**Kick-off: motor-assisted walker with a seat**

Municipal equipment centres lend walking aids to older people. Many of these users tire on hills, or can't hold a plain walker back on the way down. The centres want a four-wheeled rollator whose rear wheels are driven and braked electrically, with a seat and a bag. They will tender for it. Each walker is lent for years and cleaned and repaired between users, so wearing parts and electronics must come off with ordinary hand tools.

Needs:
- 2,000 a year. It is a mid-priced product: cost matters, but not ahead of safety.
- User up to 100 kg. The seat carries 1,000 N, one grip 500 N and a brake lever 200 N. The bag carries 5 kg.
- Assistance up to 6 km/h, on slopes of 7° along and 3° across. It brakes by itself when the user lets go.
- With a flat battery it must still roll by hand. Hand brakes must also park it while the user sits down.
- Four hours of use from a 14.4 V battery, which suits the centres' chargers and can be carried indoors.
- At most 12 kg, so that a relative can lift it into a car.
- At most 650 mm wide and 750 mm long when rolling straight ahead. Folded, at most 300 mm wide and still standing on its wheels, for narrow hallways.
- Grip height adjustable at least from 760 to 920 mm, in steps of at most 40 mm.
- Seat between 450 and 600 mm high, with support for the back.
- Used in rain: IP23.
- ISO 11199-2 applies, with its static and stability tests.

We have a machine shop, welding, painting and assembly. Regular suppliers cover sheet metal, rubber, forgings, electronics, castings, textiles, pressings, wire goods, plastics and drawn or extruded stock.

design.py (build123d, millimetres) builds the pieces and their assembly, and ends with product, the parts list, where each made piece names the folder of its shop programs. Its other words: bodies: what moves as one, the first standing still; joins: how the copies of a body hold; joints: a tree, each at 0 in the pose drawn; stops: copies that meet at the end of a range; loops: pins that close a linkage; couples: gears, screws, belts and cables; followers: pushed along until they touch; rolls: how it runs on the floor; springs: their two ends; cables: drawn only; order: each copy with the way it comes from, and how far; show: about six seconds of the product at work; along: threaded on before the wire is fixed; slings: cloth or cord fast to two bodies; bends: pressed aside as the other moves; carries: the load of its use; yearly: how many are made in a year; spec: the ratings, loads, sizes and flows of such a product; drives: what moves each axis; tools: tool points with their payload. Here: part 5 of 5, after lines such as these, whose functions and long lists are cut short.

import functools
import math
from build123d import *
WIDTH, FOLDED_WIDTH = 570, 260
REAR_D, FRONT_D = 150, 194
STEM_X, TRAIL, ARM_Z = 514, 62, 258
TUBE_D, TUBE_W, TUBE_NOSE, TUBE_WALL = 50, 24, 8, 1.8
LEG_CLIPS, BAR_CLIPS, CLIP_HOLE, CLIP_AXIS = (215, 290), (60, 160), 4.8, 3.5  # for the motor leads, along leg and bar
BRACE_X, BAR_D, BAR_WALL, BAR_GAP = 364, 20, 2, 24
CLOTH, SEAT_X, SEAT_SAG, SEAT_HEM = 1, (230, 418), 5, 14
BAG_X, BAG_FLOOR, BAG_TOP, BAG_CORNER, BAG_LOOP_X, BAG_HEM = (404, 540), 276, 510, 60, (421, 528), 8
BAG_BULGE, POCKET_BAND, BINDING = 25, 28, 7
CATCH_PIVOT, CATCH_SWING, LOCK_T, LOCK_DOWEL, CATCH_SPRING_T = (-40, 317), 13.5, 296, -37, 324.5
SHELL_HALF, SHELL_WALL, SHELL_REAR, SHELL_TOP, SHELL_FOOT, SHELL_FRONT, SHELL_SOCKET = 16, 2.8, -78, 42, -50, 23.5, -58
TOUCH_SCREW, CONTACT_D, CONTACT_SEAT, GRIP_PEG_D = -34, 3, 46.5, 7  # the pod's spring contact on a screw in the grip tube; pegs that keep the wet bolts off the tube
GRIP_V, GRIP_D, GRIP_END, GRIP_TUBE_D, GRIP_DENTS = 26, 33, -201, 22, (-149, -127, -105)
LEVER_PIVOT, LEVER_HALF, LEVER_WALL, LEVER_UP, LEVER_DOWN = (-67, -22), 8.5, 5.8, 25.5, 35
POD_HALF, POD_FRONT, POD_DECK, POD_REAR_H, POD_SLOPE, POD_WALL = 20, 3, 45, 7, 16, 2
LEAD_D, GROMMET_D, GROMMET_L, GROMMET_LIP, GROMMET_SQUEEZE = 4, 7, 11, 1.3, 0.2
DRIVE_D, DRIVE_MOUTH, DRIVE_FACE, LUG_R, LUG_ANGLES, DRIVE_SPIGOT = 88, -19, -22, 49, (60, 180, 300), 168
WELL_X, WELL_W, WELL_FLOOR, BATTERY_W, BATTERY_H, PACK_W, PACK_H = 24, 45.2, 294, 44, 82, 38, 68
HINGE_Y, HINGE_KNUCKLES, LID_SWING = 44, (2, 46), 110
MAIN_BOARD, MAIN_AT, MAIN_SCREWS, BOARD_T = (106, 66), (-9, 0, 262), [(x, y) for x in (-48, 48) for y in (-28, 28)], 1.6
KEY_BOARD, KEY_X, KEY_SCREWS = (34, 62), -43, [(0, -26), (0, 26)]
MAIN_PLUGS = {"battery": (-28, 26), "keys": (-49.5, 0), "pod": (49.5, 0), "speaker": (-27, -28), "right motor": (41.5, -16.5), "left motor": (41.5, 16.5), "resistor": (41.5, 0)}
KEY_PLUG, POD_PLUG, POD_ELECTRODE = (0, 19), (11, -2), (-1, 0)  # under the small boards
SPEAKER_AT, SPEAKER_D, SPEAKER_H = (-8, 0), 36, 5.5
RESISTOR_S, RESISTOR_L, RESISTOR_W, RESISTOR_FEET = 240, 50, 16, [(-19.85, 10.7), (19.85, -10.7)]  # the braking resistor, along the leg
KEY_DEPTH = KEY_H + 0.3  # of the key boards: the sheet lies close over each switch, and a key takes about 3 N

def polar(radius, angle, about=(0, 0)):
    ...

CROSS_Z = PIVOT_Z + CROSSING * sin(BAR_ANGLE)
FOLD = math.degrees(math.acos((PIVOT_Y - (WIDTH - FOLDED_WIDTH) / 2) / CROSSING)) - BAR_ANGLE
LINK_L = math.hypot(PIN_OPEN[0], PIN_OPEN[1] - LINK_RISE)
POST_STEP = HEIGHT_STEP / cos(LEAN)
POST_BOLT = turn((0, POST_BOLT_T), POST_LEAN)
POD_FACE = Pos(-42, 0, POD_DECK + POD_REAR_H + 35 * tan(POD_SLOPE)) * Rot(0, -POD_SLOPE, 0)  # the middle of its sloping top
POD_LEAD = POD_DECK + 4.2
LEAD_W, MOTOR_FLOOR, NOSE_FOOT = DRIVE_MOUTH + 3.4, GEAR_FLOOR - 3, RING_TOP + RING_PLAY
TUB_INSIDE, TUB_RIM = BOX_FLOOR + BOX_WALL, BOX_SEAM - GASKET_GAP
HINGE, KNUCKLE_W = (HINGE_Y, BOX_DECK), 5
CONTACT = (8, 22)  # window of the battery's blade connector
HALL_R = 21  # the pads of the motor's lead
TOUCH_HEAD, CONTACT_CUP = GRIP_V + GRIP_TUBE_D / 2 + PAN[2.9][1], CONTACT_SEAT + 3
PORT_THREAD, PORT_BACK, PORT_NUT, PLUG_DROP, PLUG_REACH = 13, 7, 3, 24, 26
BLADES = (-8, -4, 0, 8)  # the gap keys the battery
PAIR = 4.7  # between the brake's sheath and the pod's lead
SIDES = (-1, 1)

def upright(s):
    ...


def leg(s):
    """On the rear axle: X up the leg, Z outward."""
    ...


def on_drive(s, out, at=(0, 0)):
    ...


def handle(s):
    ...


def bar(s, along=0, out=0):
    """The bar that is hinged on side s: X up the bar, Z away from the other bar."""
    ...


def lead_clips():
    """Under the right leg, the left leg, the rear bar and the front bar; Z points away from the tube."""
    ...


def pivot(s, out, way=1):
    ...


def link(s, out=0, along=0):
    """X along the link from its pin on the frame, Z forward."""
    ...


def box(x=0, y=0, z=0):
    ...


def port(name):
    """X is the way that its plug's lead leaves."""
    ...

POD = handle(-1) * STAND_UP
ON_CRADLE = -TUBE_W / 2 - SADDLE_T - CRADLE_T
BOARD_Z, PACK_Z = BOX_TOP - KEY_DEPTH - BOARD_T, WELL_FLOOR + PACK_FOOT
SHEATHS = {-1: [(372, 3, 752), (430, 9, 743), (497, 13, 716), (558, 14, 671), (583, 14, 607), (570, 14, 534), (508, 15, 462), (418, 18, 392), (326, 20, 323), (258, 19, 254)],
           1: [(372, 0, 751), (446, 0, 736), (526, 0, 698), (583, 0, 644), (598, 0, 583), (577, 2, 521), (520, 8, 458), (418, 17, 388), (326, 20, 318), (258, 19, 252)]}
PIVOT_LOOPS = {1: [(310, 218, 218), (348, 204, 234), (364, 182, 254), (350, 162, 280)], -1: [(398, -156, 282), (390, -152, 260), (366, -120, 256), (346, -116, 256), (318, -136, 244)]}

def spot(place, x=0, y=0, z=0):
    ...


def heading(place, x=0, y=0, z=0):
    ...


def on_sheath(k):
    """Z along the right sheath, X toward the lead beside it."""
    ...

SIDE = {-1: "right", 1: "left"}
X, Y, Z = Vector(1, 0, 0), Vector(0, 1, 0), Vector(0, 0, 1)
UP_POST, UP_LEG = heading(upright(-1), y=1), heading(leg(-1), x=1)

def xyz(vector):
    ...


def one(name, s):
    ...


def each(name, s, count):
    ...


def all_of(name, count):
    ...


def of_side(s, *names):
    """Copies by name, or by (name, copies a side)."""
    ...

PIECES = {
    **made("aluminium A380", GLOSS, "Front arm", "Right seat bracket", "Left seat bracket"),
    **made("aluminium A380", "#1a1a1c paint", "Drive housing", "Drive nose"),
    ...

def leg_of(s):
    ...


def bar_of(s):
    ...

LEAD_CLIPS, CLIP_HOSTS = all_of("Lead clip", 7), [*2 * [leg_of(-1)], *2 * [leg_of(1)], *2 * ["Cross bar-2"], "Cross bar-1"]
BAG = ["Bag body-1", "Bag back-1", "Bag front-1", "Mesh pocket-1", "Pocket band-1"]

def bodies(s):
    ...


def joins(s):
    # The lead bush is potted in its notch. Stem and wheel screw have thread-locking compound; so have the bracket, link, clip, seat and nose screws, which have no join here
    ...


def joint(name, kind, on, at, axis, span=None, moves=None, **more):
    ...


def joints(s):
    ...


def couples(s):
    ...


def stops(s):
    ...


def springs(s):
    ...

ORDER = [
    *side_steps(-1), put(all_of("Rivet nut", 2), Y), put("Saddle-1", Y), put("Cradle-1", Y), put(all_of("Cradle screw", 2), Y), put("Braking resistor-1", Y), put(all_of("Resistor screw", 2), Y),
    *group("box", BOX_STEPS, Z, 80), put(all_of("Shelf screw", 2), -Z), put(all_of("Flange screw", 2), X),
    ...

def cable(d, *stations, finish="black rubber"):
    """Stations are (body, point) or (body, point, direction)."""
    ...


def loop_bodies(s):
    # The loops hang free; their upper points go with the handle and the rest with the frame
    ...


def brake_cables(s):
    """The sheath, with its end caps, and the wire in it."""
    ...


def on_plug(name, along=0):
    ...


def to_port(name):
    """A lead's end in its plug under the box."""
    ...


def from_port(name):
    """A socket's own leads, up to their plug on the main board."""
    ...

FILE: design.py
def motor_lead(s):
    frame, under = f"{SIDE[s]} frame", lambda along, below, out: spot(leg(s), along, s * below, out)
    return [(frame, spot(leg(s), HALL_R + 1, 0, -17), UP_LEG), (frame, under(DRIVE_D / 2 - 6, 0, LEAD_W), UP_LEG), (frame, under(DRIVE_D / 2 + 5, 0, LEAD_W), UP_LEG),
            *[(frame, under(*at)) for at in ((72, 22, -16), (104, 42, -3), (165, 39, 0))], *[(frame, under(along, TUBE_D / 2 + CLIP_AXIS, 0), UP_LEG) for along in LEG_CLIPS]]


def in_clip(body, k, way=1):
    return (body, spot(lead_clips()[k], z=CLIP_AXIS), heading(lead_clips()[k], x=way))


def battery_wire(d, y, pin, finish):
    """From the blade plug, at y, to a pin of the main board's battery socket. Its loop of over 200 lets the box's top lie beside the tub while it is plugged in."""
    x, end = MAIN_AT[0] + MAIN_PLUGS["battery"][0] + (pin - 3) * 3.96, on_plug("battery", (pin - 3) * 3.96)
    at = lambda *place: ("right frame", spot(box(*place)))
    return cable(d, (*at(WELL_X - CONTACT[0] / 2, y, WELL_FLOOR - 6), -X), (*at(2, y, WELL_FLOOR - 6), -X), (*at(x + 19, -18, 291), -Y), (*at(x + 15, -30, 308), Z), (*at(x + 10, -30, 326), Z),
                 (*at(x + 4, -2, 350), Y), (*at(x, MAIN_PLUGS["battery"][1], 322), -Z), end, finish=finish)


def pack_lead(d, corner, pole, finish):
    """From the top of the pack down a corner of the case to the blade socket: long enough to be soldered on before the pack goes in."""
    at = lambda off, z: ("battery", spot(box(WELL_X, 0, PACK_Z), corner[0] * off, corner[1] * off, z))
    return cable(d, at(16, PACK_H - 3), (*at(18, PACK_H - 16), -Z), (*at(18, 3), -Z), (*at(12, -5.6), Vector(-corner[0], -corner[1], 0)),
                 ("battery", spot(box(WELL_X, 0, PACK_Z), corner[0] * CONTACT[0] / 2, pole, -5.6)), finish=finish)


def cables():
    lead = [spot(on_sheath(k), x=PAIR) for k in range(len(SHEATHS[-1]) - 1)]
    on_pod, in_box = lambda *at: ("right handle", spot(POD, *at)), lambda *at: ("right frame", spot(box(*at)))
    return [
        *brake_cables(-1), *brake_cables(1),
        cable(LEAD_D, ("right handle", spot(POD * POD_FACE, *POD_PLUG, -KEY_DEPTH - BOARD_T - 3)), *[(*on_pod(POD_FRONT + x, 0, POD_LEAD), heading(POD, x=1)) for x in (-7, GROMMET_L)], on_pod(30, 0, 36), on_pod(34, 0, 5), on_pod(43, 0, -24),
              *zip(loop_bodies(-1), lead), ("right frame", (304, -230, 318)), ("right frame", (297, -200, 292)), ("right frame", (310, -173, 252)), to_port("pod")),
        cable(5, *motor_lead(-1), ("right frame", (303, -221, 217)), ("right frame", (318, -205, 225)), ("right frame", (304, -190, 228)), to_port("right motor")),
        # The left motor's lead hangs in a loop under each pivot, which pays out as the bars rise in the fold
        cable(5, *motor_lead(1), *[("left frame", at) for at in PIVOT_LOOPS[1]], in_clip("rear bar", 4), in_clip("rear bar", 5), ("rear bar", (BRACE_X, 0, CROSS_Z - 30)),
              ("front bar", spot(bar(-1, BAR_CLIPS[1] - 20), y=-BAR_D / 2 - CLIP_AXIS - 2)), in_clip("front bar", 6, -1), *[("right frame", at) for at in PIVOT_LOOPS[-1]], to_port("left motor")),
        cable(4, ("right frame", spot(on_drive(-1, ON_CRADLE - RESISTOR_W / 2, (RESISTOR_S - RESISTOR_L / 2, 0))), -UP_LEG), ("right frame", (168, -192, 180)), ("right frame", (166, -177, 200)), ("right frame", (188, -168, 224)), to_port("resistor")),
        *[cable(4, *from_port(name)) for name in ("right motor", "pod", "left motor")],
        *[cable(1.5, ("right frame", spot(port("resistor"), x, -5, PORT_BACK - 2)), in_box(40, x - 10, MAIN_AT[2] - 4.5), (*in_box(46.5, x - 10, MAIN_AT[2] + 4), Z), in_box(40 + x, x - 5, 278), on_plug("resistor", x), finish=colour)
          for x, colour in ((-1, "red rubber"), (1, "black rubber"))],
        # The electrode's wire is long enough to be soldered to its contact before the pod is shut
        cable(1.2, ("right handle", spot(POD * POD_FACE, *POD_ELECTRODE, -KEY_DEPTH - BOARD_T)), on_pod(-44, 4, 49), on_pod(-39, 12, 48), on_pod(-23, 13, 49), on_pod(-18, 8, 50), on_pod(-25, 5, 50), on_pod(TOUCH_SCREW, 0, CONTACT_CUP - 0.6)),
        cable(1.8, ("right handle", spot(on_sheath(0), x=PAIR, y=-3)), on_pod(45, -17, -38), ("right handle", spot(handle(-1), *polar(16, 15, POST_BOLT), SHELL_HALF + 2), heading(handle(-1), *polar(-1, 15)))),
        # Two wires of 1.25 mm2 for each pole and one for the thermistor; the pack's own leads are 2 mm2
        *[battery_wire(2.2, BLADES[-1] + dy, pin, "black rubber") for dy, pin in ((1.2, 1), (-1.2, 2))], battery_wire(1.2, BLADES[2], 3, "white rubber"),
        *[battery_wire(2.2, BLADES[0] + dy, pin, "red rubber") for dy, pin in ((1.2, 4), (-1.2, 5))],
        pack_lead(2.8, (1, -1), BLADES[0], "red rubber"), pack_lead(2.8, (1, 1), BLADES[-1], "black rubber"), pack_lead(1.2, (-1, 1), BLADES[2], "white rubber"),
        # The key board's lead winds down in a service loop of about 200
        cable(4, (*in_box(KEY_X + KEY_PLUG[0], KEY_PLUG[1], BOARD_Z - 3), -Z), (*in_box(-50, 2, 356), -Y), (*in_box(-54, -17, 356), -Y), (*in_box(-56, -31, 341), -Z), (*in_box(-57, -17, 326), Y), (*in_box(-57, 13, 326), Y),
              (*in_box(-57, 27, 311), -Z), (*in_box(-58, 13, 296), -Y), on_plug("keys"), finish="grey rubber"),
        *[cable(1.2, in_box(SPEAKER_AT[0] + x, -11, TUB_INSIDE + 4.6), in_box(x - 14, -28, TUB_INSIDE + 5), (*in_box(x - 20, -35, MAIN_AT[2]), Z), in_box(x - 28, -32, 277), on_plug("speaker", x), finish=colour)
          for x, colour in ((-1, "red rubber"), (1, "black rubber"))],
    ]


LENGTH = round(max(BAG_X[1] + BAG_BULGE + 3 * CLOTH, STEM_X - TRAIL + FRONT_D / 2) + REAR_D / 2)
UP_A_STEP = lambda steps: {f"{SIDE[s]} handle": round(steps * POST_STEP, 1) for s in SIDES}
both_sides = lambda name, value: {f"{SIDE[s]} {name}": value for s in SIDES}
product = {
    "name": "Robot assist walker",
    "yearly": 2000,
    "pieces": PIECES,
    "bodies": {**bodies(-1), **bodies(1), "lid": ["Box lid-1", "Lid magnet-2"], "battery": ["Battery case-1", "Battery socket-1", *all_of("Battery socket screw", 2), "Battery pack-1", "Battery cap-1"]},
    "joins": [*joins(-1), *joins(1), ["Pull strap-1", "Seat-1", "sew"], ["Seat label-1", "Seat-1", "sew"], *[[copy, BAG[max(0, k - 1)], "sew"] for k, copy in zip((0, 0, 3, 4), BAG[1:])],
              ["Pod top-1", "Pod base-1", "weld"], ["Touch contact-1", "Pod base-1", "glue"], ["Pod key sheet-1", "Pod top-1", "glue"], ["Box key sheet-1", "Box top-1", "glue"], ["Speaker-1", "Box tub-1", "glue"], ["Box gasket-1", "Box tub-1", "glue"],
              *[[copy, "Box top-1", "press"] for copy in (*all_of("Box insert", 4), "Lid pin-1")], ["Lid magnet-1", "Box top-1", "glue"], ["Lid magnet-2", "Box lid-1", "glue"], *[[copy, host, "snap"] for copy, host in zip(LEAD_CLIPS, CLIP_HOSTS)],
              *[[copy, leg_of(-1), "crimp"] for copy in all_of("Rivet nut", 2)], ["Battery cap-1", "Battery case-1", "weld"]],
    "joints": [
        joint("fold", "hinge", "right frame", spot(pivot(-1, 0)), X, (0, FOLD), "front bar", lifted=True, holds_by=["Seat clip-1", "Seat rail-2"]),
        joint("rear bar", "hinge", "front bar", (BRACE_X, 0, CROSS_Z), X),
        joint("left frame", "hinge", "rear bar", spot(pivot(1, 0)), X),
        *joints(-1), *joints(1),
        joint("lid", "hinge", "right frame", spot(box(WELL_X, *HINGE)), -X, (0, LID_SWING), holds_by="hand"),
        joint("battery", "slide", "right frame", spot(box(WELL_X, 0, WELL_FLOOR)), Z, (0, 80), after={"lid": LID_SWING}, comes_out=True, holds_by="hand"),
    ],
    "loops": [*[{"between": [f"{SIDE[s]} link", bar_of(-s)], "at": xyz(spot(link(s), LINK_L)), "axis": xyz(X)} for s in SIDES],
              *[{"between": [f"{SIDE[s]} catch", f"{SIDE[s]} lock pin"], "type": "slot", "at": xyz(spot(upright(s), LOCK_DOWEL, LOCK_T)), "axis": xyz(Y), "along": xyz(UP_POST)} for s in SIDES]],
    "stops": [*stops(-1), *stops(1), {"joint": "lid", "at": LID_SWING, "between": ["Box lid-1", "Box top-1"]}],
    "couples": [*couples(-1), *couples(1)],
    "followers": [{"joint": f"{SIDE[s]} cable pin", "between": of_side(s, "Cam roller", "Brake lever"), "toward": -1} for s in SIDES],
    "springs": [*springs(-1), *springs(1)],
    "slings": [*[[copy, "front bar", "rear bar"] for copy in ("Seat-1", "Bag body-1")], ["Back strap-1", "right handle", "left handle"]],
    "bends": [[clip, one("Seat rail", -s)] for s in SIDES for clip in each("Seat clip", s, 2)],
    "rolls": {"along": xyz(X), "wheels": [[f"{SIDE[s]} {end} wheel", one(f"{end.title()} tyre", s)] for end in ("rear", "front") for s in SIDES]},
    # 0.25 and 0.7 N m of the motor through 7 : 1 at 92%; 6 km/h
    "drives": [{"joint": f"{SIDE[s]} rear wheel", "by": of_side(s, "Motor stator", "Motor rotor"), "rated": 1.6, "peak": 4.5, "speed": 1270} for s in SIDES],
    "tools": [{"on": "Bag body-1", "at": [sum(BAG_X) / 2, 0, BAG_FLOOR], "payload_kg": 5}],
    # Rails: 14.4 V, 20 A, from the battery pack through the blade plug, a 20 A fuse and the main switch on the main board; 3.3 V, 0.3 A from the main board's converter.
    # The controller holds both motors to 19 A together. Each motor (4.1 A, 11.5 A peak) has a three-phase bridge with two phase shunts, which read driving and braking; its lead carries three phases, and 3.3 V and three signals for the Hall sensors.
    # At 16.7 V, just under a full pack's 16.8, a comparator switches in the braking resistor (6.8 ohm, 41 W at most, 28 W in rated braking) through its own lead, so the motors brake without overcharging the pack.
    # The controller reads the pack's thermistor through the blade plug's third pole, and can switch the resistor in too. Each Hall input has a pull-up of 2.2 k and a filter of 10 k and 1 nF.
    # The pod's lead carries 3.3 V, the power and mute keys, three lamps and the touch signal; a spring contact under the pod reaches the right grip tube, the touch electrode, and one wire earths the post.
    # The key board's ribbon carries four keys and four lamps. The speaker hangs on the main board's amplifier. The motion sensor is on the main board.
    # There is no stop button. A hand off the grip makes the controller brake, and then hold the stopped wheels with the motors. The power key, held for a second, opens the main switch in hardware: the drives are dead and the battery gives 25 uA.
    # A watchdog resets a hung controller within 0.2 s, and in reset the bridges short the motors.
    "cables": cables(),
    "order": ORDER,
    "show": [{"move": {**both_sides("catch", CATCH_SWING), "lid": LID_SWING}, "seconds": 0.4}, {"move": UP_A_STEP(2), "seconds": 0.8}, {"move": {**both_sides("catch", 0), "lid": 0}, "seconds": 0.4},
             {"move": {"roll": 700}, "seconds": 2}, {"move": {"roll": 850, **both_sides("caster", 35)}, "seconds": 0.7}, {"move": {"roll": 1000, **both_sides("caster", 0)}, "seconds": 0.7},
             {"move": both_sides("lever", LEVER_UP), "seconds": 0.4}, {"move": both_sides("lever", -LEVER_DOWN), "seconds": 0.6}],
    "carries": [{"on": ["Seat-1"], "newtons": 1000}],
    "spec": {"size": [LENGTH, WIDTH, None], "grams": 10000, "volts": 14.4, "run_hours": 4, "ip": 23,
             "loads": [{"on": "Grip tube-1", "newtons": 500, "way": xyz(-Z), "at": xyz(spot(handle(-1), GRIP_DENTS[1], GRIP_V))}, {"joint": "right lever", "newtons": 200}]},
}
